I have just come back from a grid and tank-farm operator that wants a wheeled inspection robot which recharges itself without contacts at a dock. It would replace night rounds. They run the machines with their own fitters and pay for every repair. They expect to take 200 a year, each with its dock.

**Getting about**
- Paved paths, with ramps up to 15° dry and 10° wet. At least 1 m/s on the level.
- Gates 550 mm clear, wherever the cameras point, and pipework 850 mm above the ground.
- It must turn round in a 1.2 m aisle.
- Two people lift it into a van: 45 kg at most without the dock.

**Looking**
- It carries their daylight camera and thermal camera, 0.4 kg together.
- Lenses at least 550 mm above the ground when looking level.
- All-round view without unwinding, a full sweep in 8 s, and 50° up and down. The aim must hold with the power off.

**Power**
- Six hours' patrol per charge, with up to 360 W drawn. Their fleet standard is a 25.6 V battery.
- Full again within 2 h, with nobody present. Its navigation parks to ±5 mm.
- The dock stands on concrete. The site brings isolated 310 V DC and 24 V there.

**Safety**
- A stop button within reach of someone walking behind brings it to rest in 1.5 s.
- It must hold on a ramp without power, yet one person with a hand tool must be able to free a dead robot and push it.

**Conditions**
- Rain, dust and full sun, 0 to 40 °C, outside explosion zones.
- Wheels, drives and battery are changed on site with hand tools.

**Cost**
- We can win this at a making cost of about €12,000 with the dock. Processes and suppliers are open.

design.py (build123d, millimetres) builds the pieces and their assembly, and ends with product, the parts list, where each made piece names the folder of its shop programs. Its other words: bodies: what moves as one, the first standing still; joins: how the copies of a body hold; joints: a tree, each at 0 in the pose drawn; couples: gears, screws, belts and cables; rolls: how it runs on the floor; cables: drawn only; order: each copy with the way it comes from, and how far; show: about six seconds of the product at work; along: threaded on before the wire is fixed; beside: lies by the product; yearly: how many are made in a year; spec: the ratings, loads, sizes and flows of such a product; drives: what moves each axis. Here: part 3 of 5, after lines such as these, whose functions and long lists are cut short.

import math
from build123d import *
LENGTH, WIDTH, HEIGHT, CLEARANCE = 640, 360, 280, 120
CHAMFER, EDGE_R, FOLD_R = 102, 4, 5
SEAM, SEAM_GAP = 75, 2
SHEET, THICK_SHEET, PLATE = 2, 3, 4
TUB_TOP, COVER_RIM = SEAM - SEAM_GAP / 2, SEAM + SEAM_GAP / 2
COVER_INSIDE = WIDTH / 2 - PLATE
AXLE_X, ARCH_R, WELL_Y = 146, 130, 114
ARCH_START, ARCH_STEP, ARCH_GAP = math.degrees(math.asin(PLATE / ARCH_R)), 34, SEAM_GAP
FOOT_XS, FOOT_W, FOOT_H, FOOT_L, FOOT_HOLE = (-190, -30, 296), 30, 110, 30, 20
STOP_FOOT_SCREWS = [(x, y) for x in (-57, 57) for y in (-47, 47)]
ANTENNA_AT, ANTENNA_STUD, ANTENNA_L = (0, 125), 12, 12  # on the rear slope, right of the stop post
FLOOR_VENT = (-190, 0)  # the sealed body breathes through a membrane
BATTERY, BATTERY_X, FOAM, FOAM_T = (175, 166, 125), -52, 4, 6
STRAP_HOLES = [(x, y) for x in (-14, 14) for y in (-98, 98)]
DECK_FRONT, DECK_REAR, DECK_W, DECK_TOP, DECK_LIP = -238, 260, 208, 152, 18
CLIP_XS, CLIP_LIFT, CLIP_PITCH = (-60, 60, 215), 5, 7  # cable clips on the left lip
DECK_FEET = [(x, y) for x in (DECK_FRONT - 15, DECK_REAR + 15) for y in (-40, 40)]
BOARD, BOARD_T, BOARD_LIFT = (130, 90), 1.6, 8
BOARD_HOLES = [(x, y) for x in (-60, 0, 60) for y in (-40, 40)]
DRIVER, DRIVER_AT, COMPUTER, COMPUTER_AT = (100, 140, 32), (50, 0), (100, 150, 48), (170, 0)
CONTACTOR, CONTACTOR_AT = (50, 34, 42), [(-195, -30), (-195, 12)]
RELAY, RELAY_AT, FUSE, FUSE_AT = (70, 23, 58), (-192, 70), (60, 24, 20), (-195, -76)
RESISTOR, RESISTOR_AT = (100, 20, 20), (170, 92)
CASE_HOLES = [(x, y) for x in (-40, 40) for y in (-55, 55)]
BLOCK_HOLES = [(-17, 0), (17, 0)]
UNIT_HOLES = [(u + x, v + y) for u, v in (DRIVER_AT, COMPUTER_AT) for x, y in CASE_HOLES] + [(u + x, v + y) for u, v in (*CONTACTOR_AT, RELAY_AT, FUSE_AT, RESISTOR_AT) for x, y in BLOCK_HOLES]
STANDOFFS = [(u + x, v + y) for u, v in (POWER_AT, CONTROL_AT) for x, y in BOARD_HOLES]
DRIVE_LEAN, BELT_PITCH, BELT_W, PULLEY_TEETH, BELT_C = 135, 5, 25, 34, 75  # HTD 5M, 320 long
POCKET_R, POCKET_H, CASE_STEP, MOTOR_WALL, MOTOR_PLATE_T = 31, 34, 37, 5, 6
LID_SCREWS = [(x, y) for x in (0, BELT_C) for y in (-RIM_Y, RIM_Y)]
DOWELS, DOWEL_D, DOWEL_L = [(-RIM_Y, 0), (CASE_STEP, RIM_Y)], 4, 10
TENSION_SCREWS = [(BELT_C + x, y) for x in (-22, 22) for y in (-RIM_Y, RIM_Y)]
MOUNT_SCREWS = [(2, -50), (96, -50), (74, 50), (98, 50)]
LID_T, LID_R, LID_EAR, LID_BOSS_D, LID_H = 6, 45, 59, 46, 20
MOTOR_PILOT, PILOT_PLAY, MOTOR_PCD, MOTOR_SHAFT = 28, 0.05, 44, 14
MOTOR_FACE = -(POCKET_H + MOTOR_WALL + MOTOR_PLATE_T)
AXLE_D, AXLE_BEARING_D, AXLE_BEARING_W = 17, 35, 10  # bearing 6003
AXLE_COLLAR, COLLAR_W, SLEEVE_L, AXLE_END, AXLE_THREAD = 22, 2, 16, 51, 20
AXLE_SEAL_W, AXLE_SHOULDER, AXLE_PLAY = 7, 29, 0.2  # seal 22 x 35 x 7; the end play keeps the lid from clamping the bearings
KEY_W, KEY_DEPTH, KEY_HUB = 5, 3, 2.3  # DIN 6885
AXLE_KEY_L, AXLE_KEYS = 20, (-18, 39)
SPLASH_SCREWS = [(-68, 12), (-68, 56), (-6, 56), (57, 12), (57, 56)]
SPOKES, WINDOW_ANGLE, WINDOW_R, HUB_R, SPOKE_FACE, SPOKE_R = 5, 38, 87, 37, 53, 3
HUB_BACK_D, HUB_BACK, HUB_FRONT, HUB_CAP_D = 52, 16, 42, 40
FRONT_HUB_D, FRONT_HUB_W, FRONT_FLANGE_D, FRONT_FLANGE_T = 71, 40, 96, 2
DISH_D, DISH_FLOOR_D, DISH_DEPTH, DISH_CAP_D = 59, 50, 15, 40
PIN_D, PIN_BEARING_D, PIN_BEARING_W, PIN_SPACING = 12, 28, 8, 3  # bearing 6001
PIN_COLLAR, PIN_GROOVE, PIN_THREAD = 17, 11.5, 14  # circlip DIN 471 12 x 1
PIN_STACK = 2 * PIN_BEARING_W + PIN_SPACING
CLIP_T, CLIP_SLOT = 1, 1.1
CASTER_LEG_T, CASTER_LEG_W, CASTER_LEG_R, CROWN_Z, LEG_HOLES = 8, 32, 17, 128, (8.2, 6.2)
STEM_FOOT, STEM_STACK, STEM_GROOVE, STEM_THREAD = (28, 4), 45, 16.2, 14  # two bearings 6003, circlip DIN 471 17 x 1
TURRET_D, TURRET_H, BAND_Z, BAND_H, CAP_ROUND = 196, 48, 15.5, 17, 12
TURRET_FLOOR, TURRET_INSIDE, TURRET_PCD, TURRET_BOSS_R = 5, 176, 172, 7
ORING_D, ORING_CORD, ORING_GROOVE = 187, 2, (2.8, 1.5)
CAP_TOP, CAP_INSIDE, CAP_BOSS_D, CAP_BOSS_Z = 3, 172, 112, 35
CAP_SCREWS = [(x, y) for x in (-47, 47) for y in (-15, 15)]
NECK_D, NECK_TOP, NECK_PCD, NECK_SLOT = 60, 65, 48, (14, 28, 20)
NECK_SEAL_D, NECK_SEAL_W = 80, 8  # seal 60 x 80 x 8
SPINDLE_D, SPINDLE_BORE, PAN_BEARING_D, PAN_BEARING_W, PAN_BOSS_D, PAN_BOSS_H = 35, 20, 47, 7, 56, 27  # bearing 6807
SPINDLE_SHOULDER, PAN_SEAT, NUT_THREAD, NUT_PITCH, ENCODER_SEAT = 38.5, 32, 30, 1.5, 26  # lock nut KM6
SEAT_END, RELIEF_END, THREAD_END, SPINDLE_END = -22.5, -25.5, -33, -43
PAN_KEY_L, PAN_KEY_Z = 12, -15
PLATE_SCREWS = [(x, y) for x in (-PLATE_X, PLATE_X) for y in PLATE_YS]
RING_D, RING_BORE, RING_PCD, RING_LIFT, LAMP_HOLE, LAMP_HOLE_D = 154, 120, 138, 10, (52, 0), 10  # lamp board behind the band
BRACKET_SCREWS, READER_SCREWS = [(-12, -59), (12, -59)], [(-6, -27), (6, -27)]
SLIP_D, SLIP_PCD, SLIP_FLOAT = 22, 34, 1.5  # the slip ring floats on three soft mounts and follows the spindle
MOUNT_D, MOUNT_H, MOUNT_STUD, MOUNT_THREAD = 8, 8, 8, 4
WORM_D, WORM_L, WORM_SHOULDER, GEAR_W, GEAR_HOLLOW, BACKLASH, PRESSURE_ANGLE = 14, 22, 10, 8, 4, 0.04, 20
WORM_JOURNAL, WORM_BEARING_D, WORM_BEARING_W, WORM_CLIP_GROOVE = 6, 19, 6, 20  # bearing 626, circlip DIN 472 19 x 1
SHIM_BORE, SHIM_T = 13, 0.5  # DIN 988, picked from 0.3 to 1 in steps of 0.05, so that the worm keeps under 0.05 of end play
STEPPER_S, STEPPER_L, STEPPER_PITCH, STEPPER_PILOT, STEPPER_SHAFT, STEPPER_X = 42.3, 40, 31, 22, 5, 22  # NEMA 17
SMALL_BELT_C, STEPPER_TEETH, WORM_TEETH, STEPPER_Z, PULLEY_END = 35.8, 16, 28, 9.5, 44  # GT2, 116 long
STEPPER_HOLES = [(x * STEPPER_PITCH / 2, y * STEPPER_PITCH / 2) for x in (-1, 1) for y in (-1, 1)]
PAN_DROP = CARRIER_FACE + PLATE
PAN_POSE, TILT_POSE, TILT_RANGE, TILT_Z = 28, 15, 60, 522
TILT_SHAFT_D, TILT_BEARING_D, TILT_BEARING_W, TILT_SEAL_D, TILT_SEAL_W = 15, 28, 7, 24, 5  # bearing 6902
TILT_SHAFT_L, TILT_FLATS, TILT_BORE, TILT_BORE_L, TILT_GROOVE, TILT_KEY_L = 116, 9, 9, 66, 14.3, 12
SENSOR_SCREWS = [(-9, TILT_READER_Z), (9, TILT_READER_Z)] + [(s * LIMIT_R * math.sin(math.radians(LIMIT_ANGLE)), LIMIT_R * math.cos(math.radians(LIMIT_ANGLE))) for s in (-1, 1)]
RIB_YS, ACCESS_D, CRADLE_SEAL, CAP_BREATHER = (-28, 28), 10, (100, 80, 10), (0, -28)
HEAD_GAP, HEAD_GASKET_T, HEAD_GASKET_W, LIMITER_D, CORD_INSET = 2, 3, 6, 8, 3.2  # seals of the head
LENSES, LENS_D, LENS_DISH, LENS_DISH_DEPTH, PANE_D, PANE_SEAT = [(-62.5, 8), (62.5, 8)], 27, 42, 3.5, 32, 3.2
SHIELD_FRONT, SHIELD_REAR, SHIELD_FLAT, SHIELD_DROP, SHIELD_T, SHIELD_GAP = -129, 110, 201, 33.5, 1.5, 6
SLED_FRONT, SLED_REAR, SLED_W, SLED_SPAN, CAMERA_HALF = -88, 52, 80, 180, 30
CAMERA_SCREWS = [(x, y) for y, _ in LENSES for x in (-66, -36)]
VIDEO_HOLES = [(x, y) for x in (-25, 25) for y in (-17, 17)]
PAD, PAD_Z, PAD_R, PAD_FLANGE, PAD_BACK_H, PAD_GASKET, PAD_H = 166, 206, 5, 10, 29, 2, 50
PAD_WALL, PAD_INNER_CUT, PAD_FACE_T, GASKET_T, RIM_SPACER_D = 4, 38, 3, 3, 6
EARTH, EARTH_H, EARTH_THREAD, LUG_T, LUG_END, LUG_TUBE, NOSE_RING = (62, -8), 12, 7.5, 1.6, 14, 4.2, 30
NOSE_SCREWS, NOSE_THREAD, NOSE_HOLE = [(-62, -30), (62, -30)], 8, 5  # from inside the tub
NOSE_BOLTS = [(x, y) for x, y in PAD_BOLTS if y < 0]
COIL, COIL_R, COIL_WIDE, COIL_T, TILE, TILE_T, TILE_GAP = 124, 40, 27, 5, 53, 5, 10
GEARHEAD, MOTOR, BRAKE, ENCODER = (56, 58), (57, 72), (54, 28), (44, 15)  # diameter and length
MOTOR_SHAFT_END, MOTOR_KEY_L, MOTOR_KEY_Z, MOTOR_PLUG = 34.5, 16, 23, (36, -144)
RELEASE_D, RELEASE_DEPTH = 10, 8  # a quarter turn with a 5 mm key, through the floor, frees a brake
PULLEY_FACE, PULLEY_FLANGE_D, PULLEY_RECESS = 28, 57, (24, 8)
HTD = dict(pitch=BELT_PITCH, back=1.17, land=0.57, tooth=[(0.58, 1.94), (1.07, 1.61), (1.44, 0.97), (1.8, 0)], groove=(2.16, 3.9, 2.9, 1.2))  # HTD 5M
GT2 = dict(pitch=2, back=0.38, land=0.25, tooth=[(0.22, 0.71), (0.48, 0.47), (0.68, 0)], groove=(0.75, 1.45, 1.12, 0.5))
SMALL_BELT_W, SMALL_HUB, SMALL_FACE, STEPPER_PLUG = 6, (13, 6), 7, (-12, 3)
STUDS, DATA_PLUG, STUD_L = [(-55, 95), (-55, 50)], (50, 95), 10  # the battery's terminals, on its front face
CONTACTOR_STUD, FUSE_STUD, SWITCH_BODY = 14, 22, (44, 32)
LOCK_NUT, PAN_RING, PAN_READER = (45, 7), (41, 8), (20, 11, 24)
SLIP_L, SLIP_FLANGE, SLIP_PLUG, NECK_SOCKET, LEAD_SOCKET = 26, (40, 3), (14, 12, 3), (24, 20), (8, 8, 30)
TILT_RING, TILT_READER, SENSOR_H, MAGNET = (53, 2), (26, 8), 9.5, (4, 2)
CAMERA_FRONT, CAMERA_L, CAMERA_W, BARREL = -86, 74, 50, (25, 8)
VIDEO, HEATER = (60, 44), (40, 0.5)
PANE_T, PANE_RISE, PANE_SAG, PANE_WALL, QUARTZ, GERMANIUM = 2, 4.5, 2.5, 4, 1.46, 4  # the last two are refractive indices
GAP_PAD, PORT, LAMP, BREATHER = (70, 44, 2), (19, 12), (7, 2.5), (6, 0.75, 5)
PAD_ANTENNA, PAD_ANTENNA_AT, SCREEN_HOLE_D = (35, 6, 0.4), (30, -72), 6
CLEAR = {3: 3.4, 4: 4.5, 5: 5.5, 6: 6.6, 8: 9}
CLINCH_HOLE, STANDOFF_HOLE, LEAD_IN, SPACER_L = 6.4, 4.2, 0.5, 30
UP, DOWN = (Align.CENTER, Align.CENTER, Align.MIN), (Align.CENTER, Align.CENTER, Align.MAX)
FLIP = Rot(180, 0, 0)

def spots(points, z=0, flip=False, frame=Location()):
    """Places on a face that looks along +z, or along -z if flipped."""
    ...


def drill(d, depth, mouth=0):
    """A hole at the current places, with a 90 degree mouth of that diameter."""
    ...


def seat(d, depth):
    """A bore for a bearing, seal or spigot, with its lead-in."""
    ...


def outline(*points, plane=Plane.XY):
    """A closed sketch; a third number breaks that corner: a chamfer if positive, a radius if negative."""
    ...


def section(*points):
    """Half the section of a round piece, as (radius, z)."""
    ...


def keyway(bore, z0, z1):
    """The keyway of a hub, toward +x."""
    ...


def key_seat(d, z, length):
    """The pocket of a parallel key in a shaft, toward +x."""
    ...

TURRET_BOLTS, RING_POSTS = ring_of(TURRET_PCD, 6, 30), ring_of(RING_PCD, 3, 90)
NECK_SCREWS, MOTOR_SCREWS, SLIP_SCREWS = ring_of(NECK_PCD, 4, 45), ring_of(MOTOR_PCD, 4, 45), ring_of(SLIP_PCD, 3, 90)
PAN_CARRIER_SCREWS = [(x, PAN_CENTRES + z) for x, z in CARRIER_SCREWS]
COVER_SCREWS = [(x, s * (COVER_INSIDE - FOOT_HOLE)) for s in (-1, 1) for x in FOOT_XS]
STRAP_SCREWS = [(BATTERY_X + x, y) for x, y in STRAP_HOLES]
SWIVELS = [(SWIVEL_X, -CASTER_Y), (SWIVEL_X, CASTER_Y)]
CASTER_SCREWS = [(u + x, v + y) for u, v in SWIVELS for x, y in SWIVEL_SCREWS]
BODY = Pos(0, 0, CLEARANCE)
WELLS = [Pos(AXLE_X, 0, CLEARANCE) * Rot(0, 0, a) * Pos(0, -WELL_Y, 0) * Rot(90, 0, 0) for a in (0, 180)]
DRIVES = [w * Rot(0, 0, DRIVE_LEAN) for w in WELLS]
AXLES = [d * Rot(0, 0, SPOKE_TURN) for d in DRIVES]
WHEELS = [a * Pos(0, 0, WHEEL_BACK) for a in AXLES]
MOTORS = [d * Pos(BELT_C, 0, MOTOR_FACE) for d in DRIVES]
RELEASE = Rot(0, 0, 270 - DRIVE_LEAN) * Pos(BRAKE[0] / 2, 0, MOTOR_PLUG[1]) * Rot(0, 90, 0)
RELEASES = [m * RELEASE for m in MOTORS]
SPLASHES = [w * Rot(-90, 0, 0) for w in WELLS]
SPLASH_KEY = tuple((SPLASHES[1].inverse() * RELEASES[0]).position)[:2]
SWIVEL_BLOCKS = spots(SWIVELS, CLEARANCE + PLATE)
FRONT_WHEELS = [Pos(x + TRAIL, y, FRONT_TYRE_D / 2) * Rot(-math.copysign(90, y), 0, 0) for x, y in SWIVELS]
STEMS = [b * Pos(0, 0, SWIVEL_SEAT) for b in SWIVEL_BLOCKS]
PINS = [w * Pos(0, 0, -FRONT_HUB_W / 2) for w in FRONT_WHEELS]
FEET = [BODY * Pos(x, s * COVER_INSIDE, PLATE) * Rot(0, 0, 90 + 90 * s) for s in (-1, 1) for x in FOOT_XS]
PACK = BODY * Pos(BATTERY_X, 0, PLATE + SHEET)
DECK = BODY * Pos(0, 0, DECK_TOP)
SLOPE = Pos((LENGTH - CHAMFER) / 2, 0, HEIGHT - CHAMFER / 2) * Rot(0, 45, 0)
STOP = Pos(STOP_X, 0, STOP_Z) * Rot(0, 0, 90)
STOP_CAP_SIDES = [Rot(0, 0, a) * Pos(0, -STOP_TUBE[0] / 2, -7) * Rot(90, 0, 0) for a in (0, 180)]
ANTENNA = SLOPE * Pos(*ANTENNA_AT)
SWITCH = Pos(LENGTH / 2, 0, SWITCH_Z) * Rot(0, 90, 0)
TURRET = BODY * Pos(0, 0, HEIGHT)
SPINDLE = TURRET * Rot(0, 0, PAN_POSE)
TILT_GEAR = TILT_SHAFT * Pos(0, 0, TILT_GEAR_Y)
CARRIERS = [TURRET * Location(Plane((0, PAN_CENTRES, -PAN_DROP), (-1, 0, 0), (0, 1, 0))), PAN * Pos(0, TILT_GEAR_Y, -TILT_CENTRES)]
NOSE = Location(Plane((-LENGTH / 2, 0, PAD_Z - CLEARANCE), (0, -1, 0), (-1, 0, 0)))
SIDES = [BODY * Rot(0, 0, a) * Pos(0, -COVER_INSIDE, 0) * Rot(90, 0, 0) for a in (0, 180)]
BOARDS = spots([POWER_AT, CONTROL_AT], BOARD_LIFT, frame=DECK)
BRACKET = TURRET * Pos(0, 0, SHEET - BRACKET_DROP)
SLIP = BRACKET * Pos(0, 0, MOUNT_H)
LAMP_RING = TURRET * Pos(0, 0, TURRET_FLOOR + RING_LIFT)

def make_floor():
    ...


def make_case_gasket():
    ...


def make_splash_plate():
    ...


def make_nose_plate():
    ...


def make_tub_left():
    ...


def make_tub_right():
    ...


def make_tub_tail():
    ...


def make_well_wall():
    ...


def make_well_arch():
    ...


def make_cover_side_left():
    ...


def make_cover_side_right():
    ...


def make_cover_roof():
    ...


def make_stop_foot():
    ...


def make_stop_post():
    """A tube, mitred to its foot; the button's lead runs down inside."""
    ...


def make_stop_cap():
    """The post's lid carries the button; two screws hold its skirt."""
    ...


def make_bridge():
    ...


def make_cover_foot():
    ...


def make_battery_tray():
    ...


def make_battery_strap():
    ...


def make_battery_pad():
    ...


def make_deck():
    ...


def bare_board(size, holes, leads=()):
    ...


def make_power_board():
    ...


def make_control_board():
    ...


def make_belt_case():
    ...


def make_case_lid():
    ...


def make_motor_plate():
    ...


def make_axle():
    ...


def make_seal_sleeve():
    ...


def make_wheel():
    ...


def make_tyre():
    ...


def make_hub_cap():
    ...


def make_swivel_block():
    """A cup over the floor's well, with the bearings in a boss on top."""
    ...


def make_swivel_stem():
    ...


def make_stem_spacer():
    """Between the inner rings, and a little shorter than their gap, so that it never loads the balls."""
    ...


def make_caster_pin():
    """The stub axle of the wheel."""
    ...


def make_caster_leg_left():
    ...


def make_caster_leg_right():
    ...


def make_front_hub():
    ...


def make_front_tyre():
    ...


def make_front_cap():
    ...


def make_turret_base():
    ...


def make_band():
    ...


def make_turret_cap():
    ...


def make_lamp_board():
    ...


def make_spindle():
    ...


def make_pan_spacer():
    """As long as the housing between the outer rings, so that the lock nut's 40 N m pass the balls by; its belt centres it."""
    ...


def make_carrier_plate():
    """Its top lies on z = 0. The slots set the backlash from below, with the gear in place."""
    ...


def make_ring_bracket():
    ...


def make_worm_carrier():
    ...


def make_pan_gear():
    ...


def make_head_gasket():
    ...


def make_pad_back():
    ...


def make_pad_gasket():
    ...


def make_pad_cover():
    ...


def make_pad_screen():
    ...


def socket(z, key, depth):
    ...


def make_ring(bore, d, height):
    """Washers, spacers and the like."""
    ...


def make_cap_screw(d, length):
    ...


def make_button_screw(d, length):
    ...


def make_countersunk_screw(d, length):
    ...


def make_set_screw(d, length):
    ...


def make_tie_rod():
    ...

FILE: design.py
def make_dowel(d, length):
    with BuildPart() as dowel:
        revolve(section((0, 0), (d / 2, 0, 0.1 * d), (d / 2, length, 0.1 * d), (0, length)), Axis.Z)
    return dowel.part


def make_nut(d, flats, height):
    with BuildPart() as nut:
        with BuildSketch():
            RegularPolygon(flats / 2, 6, major_radius=False)
            Circle(d / 2, mode=Mode.SUBTRACT)
        extrude(amount=height)
    return nut.part


def make_dome_nut():
    with BuildPart() as nut:  # DIN 1587 M4
        add(make_nut(4, 7, 3.2))
        revolve(section((2, 3.2), (3.3, 3.2), (3.3, 8, -3.2), (0, 8), (0, 4.8), (2, 4.8)), Axis.Z)
    return nut.part


def make_nylon_lock_nut():
    with BuildPart() as nut:  # ISO 10511 M3
        add(make_nut(3, 5.5, 2.4))
        revolve(section((1.5, 2.4), (2.6, 2.4), (2.2, 4), (1.5, 4)), Axis.Z)
    return nut.part


def make_clinch_nut():
    with BuildPart() as nut:
        revolve(section((2.5, -0.9), (CLINCH_HOLE / 2, -0.9), (CLINCH_HOLE / 2, 0), (4.35, 0), (4.35, 2), (2.5, 2)), Axis.Z)
    return nut.part


def make_insert(d, length):
    with BuildPart() as insert:  # at the size of its hole, without the knurl that melts into the wall
        Cylinder((d + 1) / 2, length, align=DOWN)
        drill(d, length)
    return insert.part


def make_pillar():
    with BuildPart() as pillar:
        add(make_nut(3, 5.5, RING_LIFT))
        with Locations((0, 0, -6)):
            Cylinder(1.5, RING_LIFT, align=UP)
    return pillar.part


def make_lock_nut():
    with BuildPart() as nut:  # KM6
        revolve(section((NUT_THREAD / 2, 0), (LOCK_NUT[0] / 2, 0, 2), (LOCK_NUT[0] / 2, LOCK_NUT[1], 0.5), (NUT_THREAD / 2, LOCK_NUT[1])), Axis.Z)
        with PolarLocations(LOCK_NUT[0] / 2, 4):
            Box(4, 5, LOCK_NUT[1], align=UP, mode=Mode.SUBTRACT)
    return nut.part


def make_inner_ring(bore, d, width):
    return make_ring(bore, bore + 0.32 * (d - bore), width)


def make_outer_ring(bore, d, width):
    inside = (bore + 0.32 * (d - bore) + 0.5) / 2
    with BuildPart() as ring:
        revolve(section((inside, 0), (d / 2, 0, 0.3), (d / 2, width, 0.3), (inside, width)), Axis.Z)
    return ring.part


def make_shaft_seal(shaft, d, width):
    """Its air side lies on z = 0."""
    r, h = shaft / 2, (d - shaft) / 2
    case = [(0.93, 0), (1, 0.1), (1, 0.9), (0.93, 1), (0.76, 1), (0.72, 0.95), (0.72, 0.28)]
    lip = [(0.3, 0.28), (0.25, 0.42), (0.4, 0.6), (0.36, 0.88), (0.3, 0.95), (0.23, 0.95), (0, 0.72), (0.2, 0.28), (0.22, 0)]
    with BuildPart() as seal:
        revolve(section(*[(r + a * h, b * width) for a, b in case], *[(r + a * width, b * width) for a, b in lip]), Axis.Z)
    return seal.part


def make_o_ring(bore, cord):
    with BuildPart() as ring:
        Torus((bore + cord) / 2, cord / 2)
    return ring.part


def make_shaft_circlip(groove, band, lug):
    r = groove / 2
    with BuildPart() as clip:  # DIN 471
        with BuildSketch():
            with Locations((0, 0.2 * band)):
                Circle(r + 0.8 * band)
            Rectangle(10.1, r + 2 * lug, align=(Align.CENTER, Align.MAX))
            Circle(r + lug, mode=Mode.INTERSECT)
            Circle(r, mode=Mode.SUBTRACT)
            Rectangle(3.3, r + 2 * lug, align=(Align.CENTER, Align.MAX), mode=Mode.SUBTRACT)
            with Locations(*[(x, -math.sqrt((r + lug / 2) ** 2 - x * x)) for x in (-3.35, 3.35)]):
                Circle(0.85, mode=Mode.SUBTRACT)
        extrude(amount=CLIP_T)
    return clip.part


def make_bore_circlip():
    r = WORM_CLIP_GROOVE / 2
    with BuildPart() as clip:  # DIN 472
        with BuildSketch():
            Circle(r)
            with Locations((0, -0.44)):
                Circle(r - 1.76, mode=Mode.SUBTRACT)
            with Locations((-4.4, -6.6), (4.4, -6.6)):
                Circle(2)
                Circle(1, mode=Mode.SUBTRACT)
            Rectangle(5, r, align=(Align.CENTER, Align.MAX), mode=Mode.SUBTRACT)
        extrude(amount=CLIP_T)
    return clip.part


def make_key(length):
    with BuildPart() as key:
        with BuildSketch():
            SlotOverall(length, KEY_W)
        extrude(amount=KEY_W)
        chamfer(key.edges().filter_by(Plane.XY), 0.3)
    return key.part


def make_gland():
    with BuildPart() as gland:  # M16 x 1.5
        add(make_nut(10, 19, 3.5))
        revolve(section((5, -8), (8, -8), (8, 0), (7.6, 0), (7.6, 5.5), (10.6, 5.5), (10.6, 25, -3), (5, 25)), Axis.Z)
    return gland.part


def make_grommet(hole, bore, length):
    """A rubber sleeve under a flange, a little larger than its hole."""
    r = hole / 2
    with BuildPart() as grommet:
        revolve(section((bore / 2, -length), (r + 0.1, -length, 0.3), (r + 0.1, 0), (r + 2, 0), (r + 2, 1.5, -0.6), (bore / 2, 1.5, -0.6)), Axis.Z)
    return grommet.part


def make_key_plug():
    """A rubber blank whose bead snaps behind the sheet."""
    r = RELEASE_D / 2
    with BuildPart() as plug:
        revolve(section((0, -SHEET - 2), (r - 0.5, -SHEET - 2), (r + 0.5, -SHEET - 0.5), (r + 0.1, -SHEET), (r + 0.1, 0), (r + 2, 0), (r + 2, 1.5, -0.6), (0, 1.5)), Axis.Z)
    return plug.part


def make_slip_mount():
    """A soft bobbin with a stud below and a thread above: 2.5 N a mm sideways."""
    with BuildPart() as mount:
        revolve(section((0, -MOUNT_STUD), (1.5, -MOUNT_STUD, 0.3), (1.5, 0), (MOUNT_D / 2, 0), (MOUNT_D / 2, MOUNT_H), (0, MOUNT_H)), Axis.Z)
        with Locations((0, 0, MOUNT_H)):
            drill(3, MOUNT_THREAD)
    return mount.part


def make_shaft_plug():
    """Closes the tilt shaft's bore round the cable."""
    with BuildPart() as plug:
        with BuildSketch():
            Circle(TILT_BORE / 2 + 0.5)
            with Locations((0, 2)):
                Circle(1.5, mode=Mode.SUBTRACT)
        extrude(amount=8)
    return plug.part


def make_cord(middle):
    path = middle.wire()
    with BuildPart() as cord:
        sweep(Face(Wire.make_circle(ORING_CORD / 2, Plane(path @ 0, z_dir=path % 0))), path)
    return cord.part


def make_buffer():
    with BuildPart() as foot:
        revolve(section((0, 0), (6, 0), (5, SHIELD_GAP, -1), (0, SHIELD_GAP)), Axis.Z)
    return foot.part


def make_cable_clip():
    """Two cables run along x."""
    with BuildPart() as clip:
        Box(19, 13, 1.5, align=UP)
        with BuildSketch(Plane.YZ), Locations((0, CLIP_LIFT)):
            SlotCenterToCenter(CLIP_PITCH, 8.6)
            SlotCenterToCenter(CLIP_PITCH, 6.1, mode=Mode.SUBTRACT)
        extrude(amount=4, both=True)
    return clip.part

def make_earth_screw():
    """It stands on its captive toothed washer."""
    with BuildPart() as screw:
        add(Pos(0, 0, 0.5) * make_button_screw(4, 8))
        Cylinder(4, 0.5, align=UP)
    return screw.part


def make_earth_lug():
    """The wire leaves along +x."""
    with BuildPart() as lug:
        with BuildSketch():
            Circle(4)
            Rectangle(8, LUG_TUBE, align=(Align.MIN, Align.CENTER))
            Circle(2.15, mode=Mode.SUBTRACT)
        extrude(amount=LUG_T)
        with Locations(Pos(LUG_END, 0, LUG_TUBE / 2) * Rot(0, 90, 0)):
            Cylinder(LUG_TUBE / 2 - 0.02, 8, align=DOWN)
            drill(2.6, 5.5)
    return lug.part


def make_belt(form, first, second, centres, width):
    """Round two pulleys with so many teeth, at the origin and on +x."""
    a, b = (teeth * form["pitch"] / (2 * math.pi) for teeth in (first, second))
    lean = math.asin((a - b) / centres)
    wrap, run = a * (math.pi / 2 + lean), centres * math.cos(lean)
    half = wrap + run + b * (math.pi / 2 - lean)
    count = round(2 * half / form["pitch"])

    def at(s, depth):
        """So far along the pitch line from its end on -x, and so deep inside it."""
        side, s = math.copysign(1, half - s % (2 * half)), half - abs(half - s % (2 * half))
        gone = min(max(s - wrap, 0), run) / run
        turn, r = min(s, wrap) / a + max(s - wrap - run, 0) / b, a + (b - a) * gone - depth
        return centres * gone - r * math.cos(turn), side * r * math.sin(turn)

    tooth, back = [(-u, h) for u, h in form["tooth"][::-1]] + form["tooth"], -form["back"]
    with BuildPart() as belt:
        with BuildSketch():
            with BuildLine():
                ends = [at(s, back) for s in (wrap, wrap + run, -wrap - run, -wrap)]
                Line(ends[0], ends[1])
                ThreePointArc(ends[1], at(half, back), ends[2])
                Line(ends[2], ends[3])
                ThreePointArc(ends[3], at(0, back), ends[0])
            make_face()
            add(Face(Wire.make_polygon([at(2 * half * k / count + u, form["land"] + h) for k in range(count) for u, h in tooth][::-1])), mode=Mode.SUBTRACT)
        extrude(amount=width / 2, both=True)
    return belt.part


def pulley_teeth(form, teeth):
    depth, mouth, floor, r = form["groove"]
    tip = teeth * form["pitch"] / (2 * math.pi) - form["land"]
    with BuildSketch() as sketch:
        Circle(tip)
        with PolarLocations(tip, teeth):
            add(outline((0.3, mouth / 2), (-depth, floor / 2, -r), (-depth, -floor / 2, -r), (0.3, -mouth / 2)), mode=Mode.SUBTRACT)
    return sketch.sketch


def make_drive_pulley(bore):
    """Its hub lies on z = 0. Each has one flange, the axle's inboard and the motor's outboard, so that belt and pulley slide on in turn."""
    top, motor = COLLAR_W + PULLEY_FACE + 2, bore == MOTOR_SHAFT
    with BuildPart() as pulley:
        extrude(Pos(0, 0, COLLAR_W) * pulley_teeth(HTD, PULLEY_TEETH), amount=top - COLLAR_W, dir=(0, 0, 1))
        with Locations((0, 0, top - 1 if motor else COLLAR_W)):
            Cylinder(PULLEY_FLANGE_D / 2, 1, align=UP)
        Cylinder(AXLE_COLLAR / 2 + 0.5, COLLAR_W, align=UP)
        with Locations((0, 0, top)):
            drill(bore, top)
            if motor:
                drill(*PULLEY_RECESS)
        keyway(bore, 0, top)
    return pulley.part


SMALL_SET_SCREWS = [Pos(0, 0, SMALL_HUB[1] / 2) * Rot(0, 0, a) * Rot(0, 90, 0) for a in (0, 90)]


def make_small_pulley(teeth, flanges):
    """The worm's has no flange at its free end, and slides into the belt."""
    (d, hub), flange = SMALL_HUB, teeth * GT2["pitch"] / math.pi + 2.8
    with BuildPart() as pulley:
        extrude(Pos(0, 0, hub) * pulley_teeth(GT2, teeth), amount=SMALL_FACE + 2, dir=(0, 0, 1))
        Cylinder(d / 2, hub, align=UP)
        with Locations(*[(0, 0, hub + k * (SMALL_FACE + 1)) for k in range(flanges)]):
            Cylinder(round(flange) / 2, 1, align=UP)
        Cylinder(STEPPER_SHAFT / 2, 2 * d, align=UP, mode=Mode.SUBTRACT)
        with Locations(*SMALL_SET_SCREWS):
            Cylinder(1.5, d, align=UP, mode=Mode.SUBTRACT)
    return pulley.part


# ================================================================ Bought units
def block(size, holes=(), d=4, r=3):
    """A case that stands on z = 0, with tapped holes from below."""
    with BuildPart() as case:
        with BuildSketch():
            RectangleRounded(*size[:2], r)
        extrude(amount=size[2])
        for place in spots(holes, flip=True):
            with Locations(place):
                drill(d, 2 * d)
    return case.part


def make_gearmotor():
    """Gearhead, motor, brake and encoder behind the flange at z = 0."""
    with BuildPart() as motor:
        z = 0
        for d, length in (GEARHEAD, MOTOR, BRAKE, ENCODER):
            revolve(section((0, z), (d / 2, z, 0.8), (d / 2, z - length, 0.8), (0, z - length)), Axis.Z)
            z -= length
        Cylinder(MOTOR_PILOT / 2, 4, align=UP)
        with Locations((0, 0, 4)):
            drill(AXLE_D + 0.2, 14)
        with Locations(*spots(MOTOR_SCREWS)):
            drill(5, 12)
        with Locations(Rot(0, 0, 90 - DRIVE_LEAN) * Pos(0, 0, MOTOR_PLUG[1])):
            Box(MOTOR_PLUG[0], 16, 20, align=(Align.MIN, Align.CENTER, Align.CENTER))
        with Locations(RELEASE):
            drill(RELEASE_D + 0.1, RELEASE_DEPTH)
    return motor.part


def make_brake_release():
    with BuildPart() as cam:
        revolve(section((0, 0.05 - RELEASE_DEPTH), (RELEASE_D / 2, 0.05 - RELEASE_DEPTH), (RELEASE_D / 2, RELEASE_DEPTH, LEAD_IN), (0, RELEASE_DEPTH)), Axis.Z)
        socket(RELEASE_DEPTH, 5, 5)
    return cam.part


def make_motor_shaft():
    shoulder = MOTOR_WALL + MOTOR_PLATE_T
    with BuildPart() as shaft:
        revolve(section((0, -9.9), (AXLE_D / 2, -9.9), (AXLE_D / 2, shoulder), (MOTOR_SHAFT / 2, shoulder), (MOTOR_SHAFT / 2, MOTOR_SHAFT_END, LEAD_IN), (0, MOTOR_SHAFT_END)), Axis.Z)
        with Locations((0, 0, MOTOR_SHAFT_END)):
            drill(5, 13)
        key_seat(MOTOR_SHAFT, MOTOR_KEY_Z, MOTOR_KEY_L)
    return shaft.part


def make_stepper():
    with BuildPart() as motor:
        Box(STEPPER_S, STEPPER_S, STEPPER_L, align=DOWN)
        chamfer(motor.edges().filter_by(Axis.Z), 4.5)
        Cylinder(STEPPER_PILOT / 2, 2, align=UP)
        with Locations((0, 0, 2)):
            drill(STEPPER_SHAFT + 0.2, 9)
        with Locations(*spots(STEPPER_HOLES)):
            drill(3, 4.5)
        with Locations((0, STEPPER_PLUG[0], -STEPPER_L)):
            Box(14, 6, STEPPER_PLUG[1], align=DOWN)  # socket
    return motor.part


def make_stepper_shaft():
    with BuildPart() as shaft:
        revolve(section((0, -6.8), (STEPPER_SHAFT / 2, -6.8), (STEPPER_SHAFT / 2, 24, 0.3), (0, 24)), Axis.Z)
    return shaft.part


def make_battery():
    with BuildPart() as battery:
        add(block(BATTERY, r=6))
        with Locations(*[Pos(-BATTERY[0] / 2, y, z) * Rot(0, -90, 0) for y, z in (*STUDS, DATA_PLUG)]):
            Cylinder(7, STUD_L, align=UP)
    return battery.part


def finned(size):
    with BuildPart() as case:
        add(block(size, CASE_HOLES))
        with Locations((0, 0, size[2])), GridLocations(0, 10, 1, 10):
            Box(size[0], 6, 10, align=DOWN, mode=Mode.SUBTRACT)
    return case.part


def make_motor_driver():
    return finned(DRIVER)


def make_computer():
    return finned(COMPUTER)


def studded(size, reach):
    with BuildPart() as case:
        add(block((*size[:2], size[2] - 8), BLOCK_HOLES))
        with Locations((-reach, 0), (reach, 0)), Locations((0, 0, size[2])):
            Cylinder(5, 8, align=DOWN)
    return case.part


def make_contactor():
    return studded(CONTACTOR, CONTACTOR_STUD)


def make_fuse():
    return studded(FUSE, FUSE_STUD)


def make_safety_relay():
    return block(RELAY, BLOCK_HOLES)


def make_brake_resistor():
    return block(RESISTOR, BLOCK_HOLES, r=1)


def make_stop_body():
    with BuildPart() as body:
        revolve(section((0, -13), (11, -13), (11, 0), (14.75, 0), (14.75, 11, -1.2), (9.2, 11), (9.2, 5), (0, 5)), Axis.Z)
    return body.part


def make_stop_head():
    with BuildPart() as head:
        revolve(section((0, 10.2), (9, 10.2), (9, 20), (20, 20, -1.5), (20, 39, -9.5), (0, 39)), Axis.Z)
    return head.part


def make_stop_contacts():
    with BuildPart() as contacts:
        with Locations((0, 0, -13)):
            Box(29.5, 29.5, 6, align=DOWN)
            with Locations((-5, 0, -6), (5, 0, -6)):
                Box(9.7, 38, 28, align=DOWN)
    return contacts.part


def make_main_switch():
    d, length = SWITCH_BODY
    with BuildPart() as switch:
        revolve(section((0, -SHEET - length), (d / 2, -SHEET - length, -3), (d / 2, -SHEET), (11, -SHEET), (11, 10, LEAD_IN), (5.1, 10), (5.1, 3), (7.1, 3), (7.1, 0), (0, 0)), Axis.Z)
        with Locations(*[Pos(0, 0, z) * Rot(90, 0, 0) for z in (-12, -27)]):
            Cylinder(5, d / 2 + 6, align=UP)  # terminals
    return switch.part


def make_switch_key():
    with BuildPart() as key:
        revolve(section((0, 0.1), (7, 0.1), (7, 2.9), (5, 2.9), (5, 14, 1), (0, 14)), Axis.Z)
        with BuildSketch(Plane.XY.offset(12)):
            SlotOverall(21, 5)
        extrude(amount=14)
    return key.part


def make_seam_seal(end):
    """Sponge rubber of L section on the tub's rim; the cover squeezes it by a third."""
    with BuildPart() as seal:
        for inset, low, high in ((0.8, TUB_TOP, TUB_TOP + 1.5 * SEAM_GAP), (SHEET, TUB_TOP - 6, TUB_TOP)):
            with BuildSketch(Plane.XY.offset(low)):
                RectangleRounded(LENGTH - 2 * inset, WIDTH - 2 * inset, EDGE_R - inset)
                RectangleRounded(LENGTH - 7, WIDTH - 7, EDGE_R - 3.5, mode=Mode.SUBTRACT)
            extrude(amount=high - low)
        with Locations(Pos(AXLE_X, 0, 0) * Rot(90, 0, 0)):
            Cylinder(ARCH_R + SHEET, 2 * WIDTH, mode=Mode.SUBTRACT)
        split(bisect_by=Plane((AXLE_X, 0, 0), z_dir=(end, 0, 0)))
    return seal.part


def make_arch_seal():
    """The same strip on the edge of a wheel arch, against the cover's side; its ends press into the seam's strips."""
    edge, r, start = COVER_INSIDE - ARCH_GAP - WELL_Y, ARCH_R + SHEET, ARCH_STEP
    top = edge + 1.5 * ARCH_GAP
    with BuildPart() as seal:
        revolve(Rot(0, 0, start) * section((r - 1.2, edge), (r, edge), (r, edge - 6), (r + 1.5, edge - 6), (r + 1.5, top), (r - 1.2, top)), Axis.Z, 180 - 2 * start)
    return seal.part


def make_antenna():
    r = ANTENNA_STUD / 2
    with BuildPart() as antenna:
        revolve(section((0, -ANTENNA_L), (r, -ANTENNA_L, LEAD_IN), (r, 0), (25, 0), (23, 18, -6), (0, 18)), Axis.Z)
    return antenna.part


def make_pad_antenna():
    return block(PAD_ANTENNA, r=1)


def make_pan_reader():
    return block(PAN_READER, [(x, 0) for x, _ in READER_SCREWS], 3, 1)


def make_slip_ring():
    d, t = SLIP_FLANGE
    with BuildPart() as ring:
        revolve(section((0, -SLIP_L), (SLIP_D / 2, -SLIP_L, 1), (SLIP_D / 2, 0), (d / 2, 0), (d / 2, t), (5.1, t), (5.1, -5), (0, -5)), Axis.Z)
        with Locations(*spots(SLIP_SCREWS, t)):
            drill(CLEAR[3], t)
    return ring.part


def make_slip_rotor():
    """It ends in a plug, whose keyway takes the spindle's drive, and which stays 2 off the socket's floor."""
    (d, length, key), low = SLIP_PLUG, SLIP_FLANGE[1] + 0.1
    top = SLIP_FLANGE[1] + 0.9 + length
    with BuildPart() as rotor:
        revolve(section((0, -4.9), (5, -4.9), (5, low), (d / 2, low), (d / 2, top, LEAD_IN), (0, top)), Axis.Z)
        with Locations((d / 2, 0, top)):
            Box(key + 0.1, key + 0.1, length, align=DOWN, mode=Mode.SUBTRACT)
    return rotor.part


def make_neck_socket():
    """Its flange lies under z = 0, on the spindle's end."""
    (d, length, key), (flange, top), r = SLIP_PLUG, NECK_SOCKET, SPINDLE_BORE / 2 - 0.05
    with BuildPart() as body:
        revolve(section((0, -1), (flange / 2, -1), (flange / 2, 0), (r, 0), (r, top, LEAD_IN), (0, top)), Axis.Z)
        with Locations(Pos(0, 0, -1) * FLIP):
            seat(d + 0.1, length)
        with Locations((d / 2, 0, 0)):
            Box(key, key, length, align=UP)
    return body.part


def make_lead_socket():
    return block(LEAD_SOCKET, r=2)


def make_tilt_reader():
    return block((*TILT_READER, SENSOR_H), [(x, 0) for x, _ in SENSOR_SCREWS[:2]], 3, 1)


def make_limit_switch():
    return block((8, 8, SENSOR_H), [(0, 0)], 3, 2)


def make_magnet():
    with BuildPart() as magnet:
        Cylinder(MAGNET[0] / 2, MAGNET[1], align=UP)
    return magnet.part


def make_camera(thermal):
    """It stands on z = 0 and looks along -x."""
    middle = CAMERA_FRONT + CAMERA_L / 2
    size = (CAMERA_L, CAMERA_W - 10 * thermal, 2 * CAMERA_HALF - 10 * thermal)
    with BuildPart() as camera:
        add(Pos(middle, 0) * block(size, [(x - middle, 0) for x, _ in CAMERA_SCREWS[:2]], 3))
        with Locations(Pos(CAMERA_FRONT, 0, CAMERA_HALF) * Rot(0, -90, 0)):
            Cylinder(BARREL[0] / 2, BARREL[1], align=UP)
            with Locations((0, 0, BARREL[1])):
                drill(BARREL[0] - 10, 1.5, BARREL[0] - 7)
    return camera.part


def make_window(index):
    """A domed shell without optical power: its inner radius is the outer one less wall x (index - 1) / index."""
    r, apex = LENS_D / 2 - 0.2, PANE_T + PANE_RISE
    inner, hollow = (r**2 + PANE_SAG**2) / (2 * PANE_SAG) - PANE_WALL * (index - 1) / index, apex - PANE_WALL
    land = math.sqrt(hollow * (2 * inner - hollow))
    with BuildPart() as window:
        with BuildSketch(Plane.XZ):
            with BuildLine():
                TangentArc((0, hollow), (land, 0), tangent=(1, 0))
                Polyline((land, 0), (PANE_D / 2, 0), (PANE_D / 2, PANE_T), (r, PANE_T), (r, apex - PANE_SAG))
                TangentArc((0, apex), (r, apex - PANE_SAG), tangent=(1, 0))
                Line((0, hollow), (0, apex))
            make_face()
        revolve(axis=Axis.Z)
    return window.part


def make_video_server():
    with BuildPart() as server:
        add(bare_board(VIDEO, VIDEO_HOLES))
        with Locations((0, 0, BOARD_T)):
            Box(36, 30, 10, align=UP)
    return server.part


def make_coil():
    with BuildPart() as coil:
        with BuildSketch():
            RectangleRounded(COIL, COIL, COIL_R)
            RectangleRounded(COIL - 2 * COIL_WIDE, COIL - 2 * COIL_WIDE, COIL_R - COIL_WIDE, mode=Mode.SUBTRACT)
        extrude(amount=COIL_T)
    return coil.part


def make_tile():
    return block((TILE, TILE, TILE_T), r=1)


def make_gap_pad():
    return block(GAP_PAD, r=2)


def make_port():
    """A female M12 socket, A-coded."""
    d, length = PORT
    with BuildPart() as port:
        revolve(section((0, -8), (8, -8), (8, 0), (d / 2, 0), (d / 2, 3), (8, 3), (8, length, 0.5), (6, length), (6, 2), (4.1, 2), (4.1, 9), (0, 9)), Axis.Z)
        with Locations((0, 0, 9)), PolarLocations(2.5, 4, 45):
            drill(1.1, 6)
    return port.part


def make_inlet():
    """A male M12 power plug, S-coded."""
    d, length = PORT
    with BuildPart() as inlet:
        revolve(section((0, -8), (8, -8), (8, 0), (d / 2, 0), (d / 2, 3), (6, 3), (6, length, 0.5), (4.8, length), (4.8, 2), (0, 2)), Axis.Z)
        with Locations((0, 0, 2)), PolarLocations(2.6, 4):
            Cylinder(0.75, 7, align=UP)
    return inlet.part


def make_breather():
    d, _, length = BREATHER
    with BuildPart() as breather:
        Cylinder(d / 2, length, align=DOWN)
        with BuildSketch():
            RegularPolygon(5, 6, major_radius=False)
        extrude(amount=4)
    return breather.part


def make_lamp():
    d, rise = LAMP
    with BuildPart() as lamp:
        revolve(section((0, -10), (3, -10), (3, 0), (d / 2, 0), (d / 2, 1), (2.5, 1), (2.5, rise, -1.4), (0, rise)), Axis.Z)
    return lamp.part


def make_plug(d):
    with BuildPart() as plug:
        Cylinder(d / 2, PAD_WALL, align=DOWN)
        socket(0, d / 2, PAD_WALL - 1)
    return plug.part


# ================================================================ Assembly
def at(frames, *heights, flip=False):
    """Places on the z axis of each frame."""
    return [f * Pos(0, 0, z) * (FLIP if flip else Location()) for f in frames for z in heights]


def on(frames, points, z=0, flip=False):
    return [place for f in frames for place in spots(points, z, flip, f)]


def keyed(frames, d, *heights):
    return [place * Pos(d / 2 - KEY_DEPTH, 0, 0) * Rot(0, 90, 0) for place in at(frames, *heights)]


if __name__ == "__main__":
    well_wall, well_arch, cover_foot, contactor = make_well_wall(), make_well_arch(), make_cover_foot(), make_contactor()
    belt_case, case_lid, motor_plate, axle, seal_sleeve = make_belt_case(), make_case_lid(), make_motor_plate(), make_axle(), make_seal_sleeve()
    gearmotor, motor_shaft, drive_belt = make_gearmotor(), make_motor_shaft(), make_belt(HTD, PULLEY_TEETH, PULLEY_TEETH, BELT_C, BELT_W)
    motor_pulley, axle_pulley, wheel, tyre, hub_cap = make_drive_pulley(MOTOR_SHAFT), make_drive_pulley(AXLE_D), make_wheel(), make_tyre(), make_hub_cap()
    swivel_block, caster_pin, front_hub, front_tyre, front_cap = make_swivel_block(), make_caster_pin(), make_front_hub(), make_front_tyre(), make_front_cap()
    worm_carrier, stepper, stepper_shaft, small_pulley = make_worm_carrier(), make_stepper(), make_stepper_shaft(), make_small_pulley(STEPPER_TEETH, 2)
    worm_pulley, small_belt, limit_switch = make_small_pulley(WORM_TEETH, 1), make_belt(GT2, WORM_TEETH, STEPPER_TEETH, SMALL_BELT_C, SMALL_BELT_W), make_limit_switch()
    swivel_stem, stem_clip, brake_release, breather, access_plug = make_swivel_stem(), make_shaft_circlip(STEM_GROOVE, 2.3, 3.8), make_brake_release(), make_breather(), make_plug(ACCESS_D)
    pad_back, pad_gasket, pad_cover, pad_screen = make_pad_back(), make_pad_gasket(), make_pad_cover(), make_pad_screen()
    coil, tile, gap_pad, pad_antenna, lamp, vent = make_coil(), make_tile(), make_gap_pad(), make_pad_antenna(), make_lamp(), make_plug(4)
    axle_inner, axle_outer = (make(AXLE_D, AXLE_BEARING_D, AXLE_BEARING_W) for make in (make_inner_ring, make_outer_ring))
    caster_inner, caster_outer = (make(PIN_D, PIN_BEARING_D, PIN_BEARING_W) for make in (make_inner_ring, make_outer_ring))
    pan_inner, pan_outer = (make(SPINDLE_D, PAN_BEARING_D, PAN_BEARING_W) for make in (make_inner_ring, make_outer_ring))
    worm_inner, worm_outer = (make(WORM_JOURNAL, WORM_BEARING_D, WORM_BEARING_W) for make in (make_inner_ring, make_outer_ring))
    tilt_inner, tilt_outer = (make(TILT_SHAFT_D, TILT_BEARING_D, TILT_BEARING_W) for make in (make_inner_ring, make_outer_ring))
    axle_seal, tilt_seal = make_shaft_seal(AXLE_COLLAR, AXLE_BEARING_D, AXLE_SEAL_W), make_shaft_seal(TILT_SHAFT_D, TILT_SEAL_D, TILT_SEAL_W)
    turret_ring, window_ring, heater = make_o_ring(ORING_D, ORING_CORD), make_o_ring(28, 1.5), make_ring(LENS_D + 1, *HEATER)
    caster_clip, tilt_clip, bore_clip = make_shaft_circlip(PIN_GROOVE, 1.8, 3.3), make_shaft_circlip(TILT_GROOVE, 2.2, 3.6), make_bore_circlip()
    key_12, key_16, key_20, dowel, tie_rod = make_key(PAN_KEY_L), make_key(MOTOR_KEY_L), make_key(AXLE_KEY_L), make_dowel(DOWEL_D, DOWEL_L), make_tie_rod()
    arch_seal, head_gasket, buffer, cable_clip, lock_nut_3 = make_arch_seal(), make_head_gasket(), make_buffer(), make_cable_clip(), make_nylon_lock_nut()
    limiter, rim_spacer, sealing_washer, screen_grommet = make_ring(4.3, LIMITER_D, HEAD_GAP), make_ring(4.3, RIM_SPACER_D, PAD_GASKET), make_ring(4.1, 9, 1), make_grommet(SCREEN_HOLE_D, 4, 3)
    case_gasket, splash_plate, splash_spacer, key_plug = make_case_gasket(), make_splash_plate(), make_ring(4.3, RIM_SPACER_D, FOAM), make_key_plug()
    stem_spacer, slip_mount, worm_shim = make_stem_spacer(), make_slip_mount(), make_ring(SHIM_BORE, WORM_BEARING_D - 0.1, SHIM_T)
    clinch_nut, dome_nut, standoff, pillar = make_clinch_nut(), make_dome_nut(), make_ring(3, STANDOFF_HOLE, BOARD_LIFT + SHEET), make_pillar()
    insert_3, insert_4, cap_spacer, shield_spacer = make_insert(3, 5), make_insert(4, 8), make_ring(4.3, 8, SPACER_L), make_ring(6.4, 12, SHIELD_GAP)
    washer_4, washer_5, washer_8, set_3x5, set_4x10 = make_ring(4.3, 9, 0.8), make_ring(5.3, 20, 1.2), make_ring(8.4, 23, 4), make_set_screw(3, 5), make_set_screw(4, 10)
    cap_3x8, cap_3x12, cap_4x10, cap_4x16, cap_4x35, cap_4x40, cap_5x12, cap_5x16 = (make_cap_screw(*size) for size in ((3, 8), (3, 12), (4, 10), (4, 16), (4, 35), (4, 40), (5, 12), (5, 16)))
    button_3x6, button_4x8, button_4x10, button_4x12, button_5x12, button_6x16, button_6x20, button_8x20 = (make_button_screw(*size) for size in ((3, 6), (4, 8), (4, 10), (4, 12), (5, 12), (6, 16), (6, 20), (8, 20)))
    sunk_3x10, sunk_3x12, sunk_4x10, sunk_4x16, sunk_5x12, sunk_5x16 = (make_countersunk_screw(*size) for size in ((3, 10), (3, 12), (4, 10), (4, 16), (5, 12), (5, 16)))

    assembly = Compound(children=[
        BODY * make_floor(),  # Floor-1
        BODY * make_tub_left(),  # Tub left-1
        BODY * make_tub_right(),  # Tub right-1
        BODY * make_tub_tail(),  # Tub tail-1
        *[place * well_wall for place in WELLS],  # Well wall
        *[place * well_arch for place in WELLS],  # Well arch
        *[place * clinch_nut for place in on(DRIVES, MOUNT_SCREWS, -PLATE, True)],  # Well nut
        BODY * make_seam_seal(-1),  # Nose seal-1
        BODY * make_seam_seal(1),  # Tail seal-1
        *[place * arch_seal for place in WELLS],  # Arch seal
        BODY * make_cover_roof(),  # Cover roof-1
        SIDES[0] * make_cover_side_left(),  # Cover side left-1
        SIDES[1] * make_cover_side_right(),  # Cover side right-1
        TURRET * Pos(0, 0, -SHEET) * make_bridge(),  # Bridge-1
        *[place * cover_foot for place in FEET],  # Cover foot
        *[place * clinch_nut for place in on(FEET, [(0, FOOT_HOLE)], THICK_SHEET)],  # Foot nut
        *[place * button_5x12 for place in on([BODY], COVER_SCREWS, 0, True)],  # Cover screw
        *[place * clinch_nut for place in on([BODY * NOSE], NOSE_BOLTS, -SHEET, True)],  # Nose nut
        BODY * NOSE * make_nose_plate(),  # Nose plate-1
        *[place * button_4x10 for place in on([BODY * NOSE], NOSE_SCREWS, -SHEET, True)],  # Nose screw
        *[place * case_gasket for place in at(SPLASHES, -FOAM_T)],  # Case gasket
        *[place * splash_spacer for place in on(SPLASHES, SPLASH_SCREWS, -FOAM)],  # Splash spacer
        *[place * splash_plate for place in at(SPLASHES, -FOAM - SHEET)],  # Splash plate
        *[place * button_4x10 for place in on(SPLASHES, SPLASH_SCREWS, -FOAM - SHEET, True)],  # Splash screw
        *[place * key_plug for place in on(SPLASHES, [SPLASH_KEY], -FOAM - SHEET, True)],  # Key plug
        BODY * Pos(*FLOOR_VENT) * FLIP * breather,  # Floor vent-1
        PACK * make_battery_tray(),  # Battery tray-1
        PACK * make_battery(),  # Battery-1
        PACK * Pos(0, 0, BATTERY[2] + FOAM - FOAM_T) * make_battery_pad(),  # Battery pad-1
        PACK * make_battery_strap(),  # Battery strap-1
        *[place * clinch_nut for place in on([PACK], STRAP_HOLES, SHEET)],  # Strap nut
        *[place * button_5x12 for place in on([BODY], STRAP_SCREWS, 0, True)],  # Strap screw
        DECK * make_deck(),  # Deck-1
        *[place * clinch_nut for place in on([BODY], DECK_FEET, PLATE + SHEET)],  # Deck nut
        *[place * button_5x12 for place in on([BODY], DECK_FEET, 0, True)],  # Deck screw
        *[place * standoff for place in on([DECK], STANDOFFS, -SHEET)],  # Deck standoff
        *[DECK * Pos(x, -DECK_W / 2, -DECK_LIP + 7) * Rot(90, 0, 0) * cable_clip for x in CLIP_XS],  # Cable clip
        BOARDS[0] * make_power_board(),  # Power board-1
        BOARDS[1] * make_control_board(),  # Control board-1
        *[place * button_3x6 for place in on(BOARDS, BOARD_HOLES, BOARD_T)],  # Board screw
        DECK * Pos(*DRIVER_AT) * make_motor_driver(),  # Motor driver-1
        DECK * Pos(*COMPUTER_AT) * make_computer(),  # Computer-1
        *[place * contactor for place in on([DECK], CONTACTOR_AT)],  # Contactor
        DECK * Pos(*RELAY_AT) * make_safety_relay(),  # Safety relay-1
        DECK * Pos(*FUSE_AT) * make_fuse(),  # Fuse-1
        DECK * Pos(*RESISTOR_AT) * make_brake_resistor(),  # Brake resistor-1
        *[place * button_4x8 for place in on([DECK], UNIT_HOLES, -SHEET, True)],  # Unit screw
        BODY * SLOPE * make_stop_foot(),  # Stop foot-1
        BODY * make_stop_post(),  # Stop post-1
        *[place * button_4x8 for place in on([BODY * SLOPE], STOP_FOOT_SCREWS, -SHEET, True)],  # Stop foot screw
        BODY * STOP * make_stop_cap(),  # Stop cap-1
        *[BODY * STOP * side * button_4x8 for side in STOP_CAP_SIDES],  # Stop cap screw
        BODY * STOP * make_stop_body(),  # Stop button body-1
        BODY * STOP * make_stop_head(),  # Stop button head-1
        BODY * STOP * Pos(0, 0, -SHEET - 6) * make_ring(22, 29, 6),  # Stop button nut-1
        BODY * STOP * make_stop_contacts(),  # Stop button contacts-1
        BODY * ANTENNA * make_antenna(),  # Antenna-1

        BODY * ANTENNA * Pos(0, 0, -SHEET - 3) * make_nut(ANTENNA_STUD, 17, 3),  # Antenna nut-1
        BODY * SWITCH * make_main_switch(),  # Main switch-1
        BODY * SWITCH * make_switch_key(),  # Main switch key-1
        BODY * SWITCH * make_nut(22, 26, 2.5),  # Main switch nut-1

        *[place * belt_case for place in DRIVES],  # Belt case
        *[place * case_lid for place in DRIVES],  # Case lid
        *[place * dowel for place in on(DRIVES, DOWELS, -DOWEL_L / 2)],  # Dowel
        *[place * sunk_4x16 for place in on(DRIVES, LID_SCREWS, LID_T)],  # Lid screw
        *[place * sunk_5x12 for place in on(DRIVES, MOUNT_SCREWS, LID_T)],  # Mount screw
        *[place * motor_plate for place in MOTORS],  # Motor plate
        *[place * washer_4 for place in on(DRIVES, TENSION_SCREWS, MOTOR_FACE, True)],  # Tension washer
        *[place * cap_4x16 for place in on(DRIVES, TENSION_SCREWS, MOTOR_FACE - 0.8, True)],  # Tension screw
        *[place * gearmotor for place in MOTORS],  # Gearmotor
        *[place * sunk_5x16 for place in on(MOTORS, MOTOR_SCREWS, MOTOR_PLATE_T)],  # Motor screw
        *[place * motor_shaft for place in MOTORS],  # Gearmotor shaft
        *[place * brake_release for place in RELEASES],  # Brake release
        *[place * key_16 for place in keyed(MOTORS, MOTOR_SHAFT, MOTOR_KEY_Z)],  # Motor key
        *[place * motor_pulley for place in at(MOTORS, -MOTOR_FACE - POCKET_H)],  # Motor pulley
        *[place * washer_5 for place in at(MOTORS, MOTOR_SHAFT_END + 0.5)],  # Pulley washer
        *[place * button_5x12 for place in at(MOTORS, MOTOR_SHAFT_END + 1.7)],  # Pulley screw
        *[place * drive_belt for place in at(DRIVES, -POCKET_H / 2)],  # Drive belt
        *[place * axle for place in AXLES],  # Axle
        *[place * key_20 for place in keyed(AXLES, AXLE_D, *AXLE_KEYS)],  # Axle key
        *[place * axle_pulley for place in at(AXLES, -POCKET_H)],  # Axle pulley
        *[place * axle_inner for place in at(DRIVES, -POCKET_H - AXLE_BEARING_W, 0)],  # Axle bearing inner
        *[place * axle_outer for place in at(DRIVES, -POCKET_H - AXLE_BEARING_W, 0)],  # Axle bearing outer
        *[place * axle_seal for place in at(DRIVES, LID_H - 0.5, flip=True)],  # Axle seal
        *[place * seal_sleeve for place in at(AXLES, AXLE_BEARING_W)],  # Seal sleeve
        *[place * wheel for place in WHEELS],  # Wheel
        *[place * tyre for place in WHEELS],  # Tyre
        *[place * washer_8 for place in at(WHEELS, HUB_FRONT)],  # Wheel washer
        *[place * button_8x20 for place in at(WHEELS, HUB_FRONT + 4)],  # Wheel screw
        *[place * hub_cap for place in at(WHEELS, SPOKE_FACE)],  # Hub cap

        *[place * swivel_block for place in SWIVEL_BLOCKS],  # Swivel block
        *[place * sunk_5x12 for place in on([BODY], CASTER_SCREWS, 0, True)],  # Caster screw
        *[place * swivel_stem for place in STEMS],  # Swivel stem
        *[place * axle_inner for place in at(STEMS, 0, STEM_STACK - AXLE_BEARING_W)],  # Swivel bearing inner
        *[place * axle_outer for place in at(STEMS, 0, STEM_STACK - AXLE_BEARING_W)],  # Swivel bearing outer
        *[place * stem_spacer for place in at(STEMS, AXLE_BEARING_W)],  # Stem spacer
        *[place * stem_clip for place in at(STEMS, STEM_STACK)],  # Stem circlip
        *[place * button_8x20 for place in spots(SWIVELS, CROWN_Z, True)],  # Stem screw
        *[place * caster_pin for place in PINS],  # Caster pin
        *[place * caster_inner for place in at(PINS, 0, PIN_STACK - PIN_BEARING_W)],  # Caster bearing inner
        *[place * caster_outer for place in at(PINS, 0, PIN_STACK - PIN_BEARING_W)],  # Caster bearing outer
        *[place * caster_clip for place in at(PINS, PIN_STACK)],  # Caster circlip
        *[place * button_6x20 for place in at(PINS, -COLLAR_W - CASTER_LEG_T, flip=True)],  # Pin screw
        Pos(*SWIVELS[0], CROWN_Z) * make_caster_leg_left(),  # Caster leg left-1
        Pos(*SWIVELS[1], CROWN_Z) * make_caster_leg_right(),  # Caster leg right-1
        *[place * front_hub for place in FRONT_WHEELS],  # Front hub
        *[place * front_tyre for place in at(FRONT_WHEELS, FRONT_FLANGE_T - FRONT_HUB_W / 2)],  # Front tyre
        *[place * front_cap for place in at(FRONT_WHEELS, FRONT_HUB_W / 2 - DISH_DEPTH)],  # Front cap

        TURRET * make_turret_base(),  # Turret base-1
        *[place * button_6x16 for place in on([TURRET], TURRET_BOLTS, -SHEET - THICK_SHEET, True)],  # Turret screw
        TURRET * Pos(0, 0, BAND_Z) * make_band(),  # Band-1
        *[place * turret_ring for place in at([TURRET], BAND_Z - ORING_GROOVE[1] / 2, BAND_Z + BAND_H + ORING_GROOVE[1] / 2, ORING_GROOVE[1] / 2)],  # Turret O-ring
        TURRET * make_turret_cap(),  # Turret cap-1
        *[place * cap_spacer for place in on([TURRET], CAP_SCREWS, TURRET_FLOOR)],  # Cap spacer
        *[place * cap_4x40 for place in on([TURRET], CAP_SCREWS, 0, True)],  # Turret cap screw
        TURRET * Pos(0, 0, TURRET_H - CAP_TOP) * FLIP * make_shaft_seal(NECK_D, NECK_SEAL_D, NECK_SEAL_W),  # Neck seal-1
        TURRET * Pos(*LAMP_HOLE, TURRET_FLOOR) * make_grommet(LAMP_HOLE_D, 8, TURRET_FLOOR + 1),  # Turret grommet-1
        *[place * pillar for place in on([TURRET], RING_POSTS, TURRET_FLOOR)],  # Pillar
        LAMP_RING * make_lamp_board(),  # Lamp board-1
        *[place * button_3x6 for place in on([LAMP_RING], RING_POSTS, BOARD_T)],  # Lamp board screw
        *[place * pan_inner for place in at([TURRET], 0, PAN_BOSS_H - PAN_BEARING_W)],  # Pan bearing inner
        *[place * pan_outer for place in at([TURRET], 0, PAN_BOSS_H - PAN_BEARING_W)],  # Pan bearing outer
        SPINDLE * Pos(0, 0, PAN_BEARING_W) * make_pan_spacer(),  # Pan spacer-1
        SPINDLE * make_spindle(),  # Spindle-1
        SPINDLE * Pos(0, 0, SPINDLE_END) * make_neck_socket(),  # Neck socket-1
        *[place * key_12 for place in keyed([SPINDLE], PAN_SEAT, PAN_KEY_Z) + keyed([TILT_GEAR], TILT_SHAFT_D, -2)],  # Gear key
        SPINDLE * Pos(0, 0, -PAN_DROP) * make_pan_gear(),  # Pan gear-1
        SPINDLE * Pos(0, 0, -PAN_DROP - GEAR_W / 2 - LOCK_NUT[1]) * make_lock_nut(),  # Lock nut-1
        SPINDLE * Pos(0, 0, THREAD_END - PAN_RING[1]) * make_ring(ENCODER_SEAT + 0.05, *PAN_RING),  # Pan encoder ring-1
        TURRET * make_ring_bracket(),  # Ring bracket-1
        *[place * button_4x8 for place in on([TURRET], BRACKET_SCREWS, -SHEET, True)],  # Bracket screw
        BRACKET * Pos(0, READER_SCREWS[0][1], 0) * make_pan_reader(),  # Pan encoder reader-1
        *[place * button_3x6 for place in on([BRACKET], READER_SCREWS, -SHEET, True)],  # Reader screw
        *[place * slip_mount for place in on([BRACKET], SLIP_SCREWS)],  # Slip ring mount
        SLIP * make_slip_ring(),  # Slip ring-1
        SLIP * Rot(0, 0, PAN_POSE) * make_slip_rotor(),  # Slip ring rotor-1
        *[place * button_3x6 for place in on([SLIP], SLIP_SCREWS, SLIP_FLANGE[1])],  # Slip ring screw
        *[place * lock_nut_3 for place in on([BRACKET], SLIP_SCREWS, -SHEET, True)],  # Slip ring nut

        *[place * worm_carrier for place in CARRIERS],  # Worm carrier
        TURRET * make_carrier_plate(),  # Carrier plate-1
        *[place * sunk_4x10 for place in on([TURRET], PAN_CARRIER_SCREWS)],  # Pan carrier screw
        *[place * washer_4 for place in on([TURRET], PLATE_SCREWS, -PLATE, True)],  # Plate washer
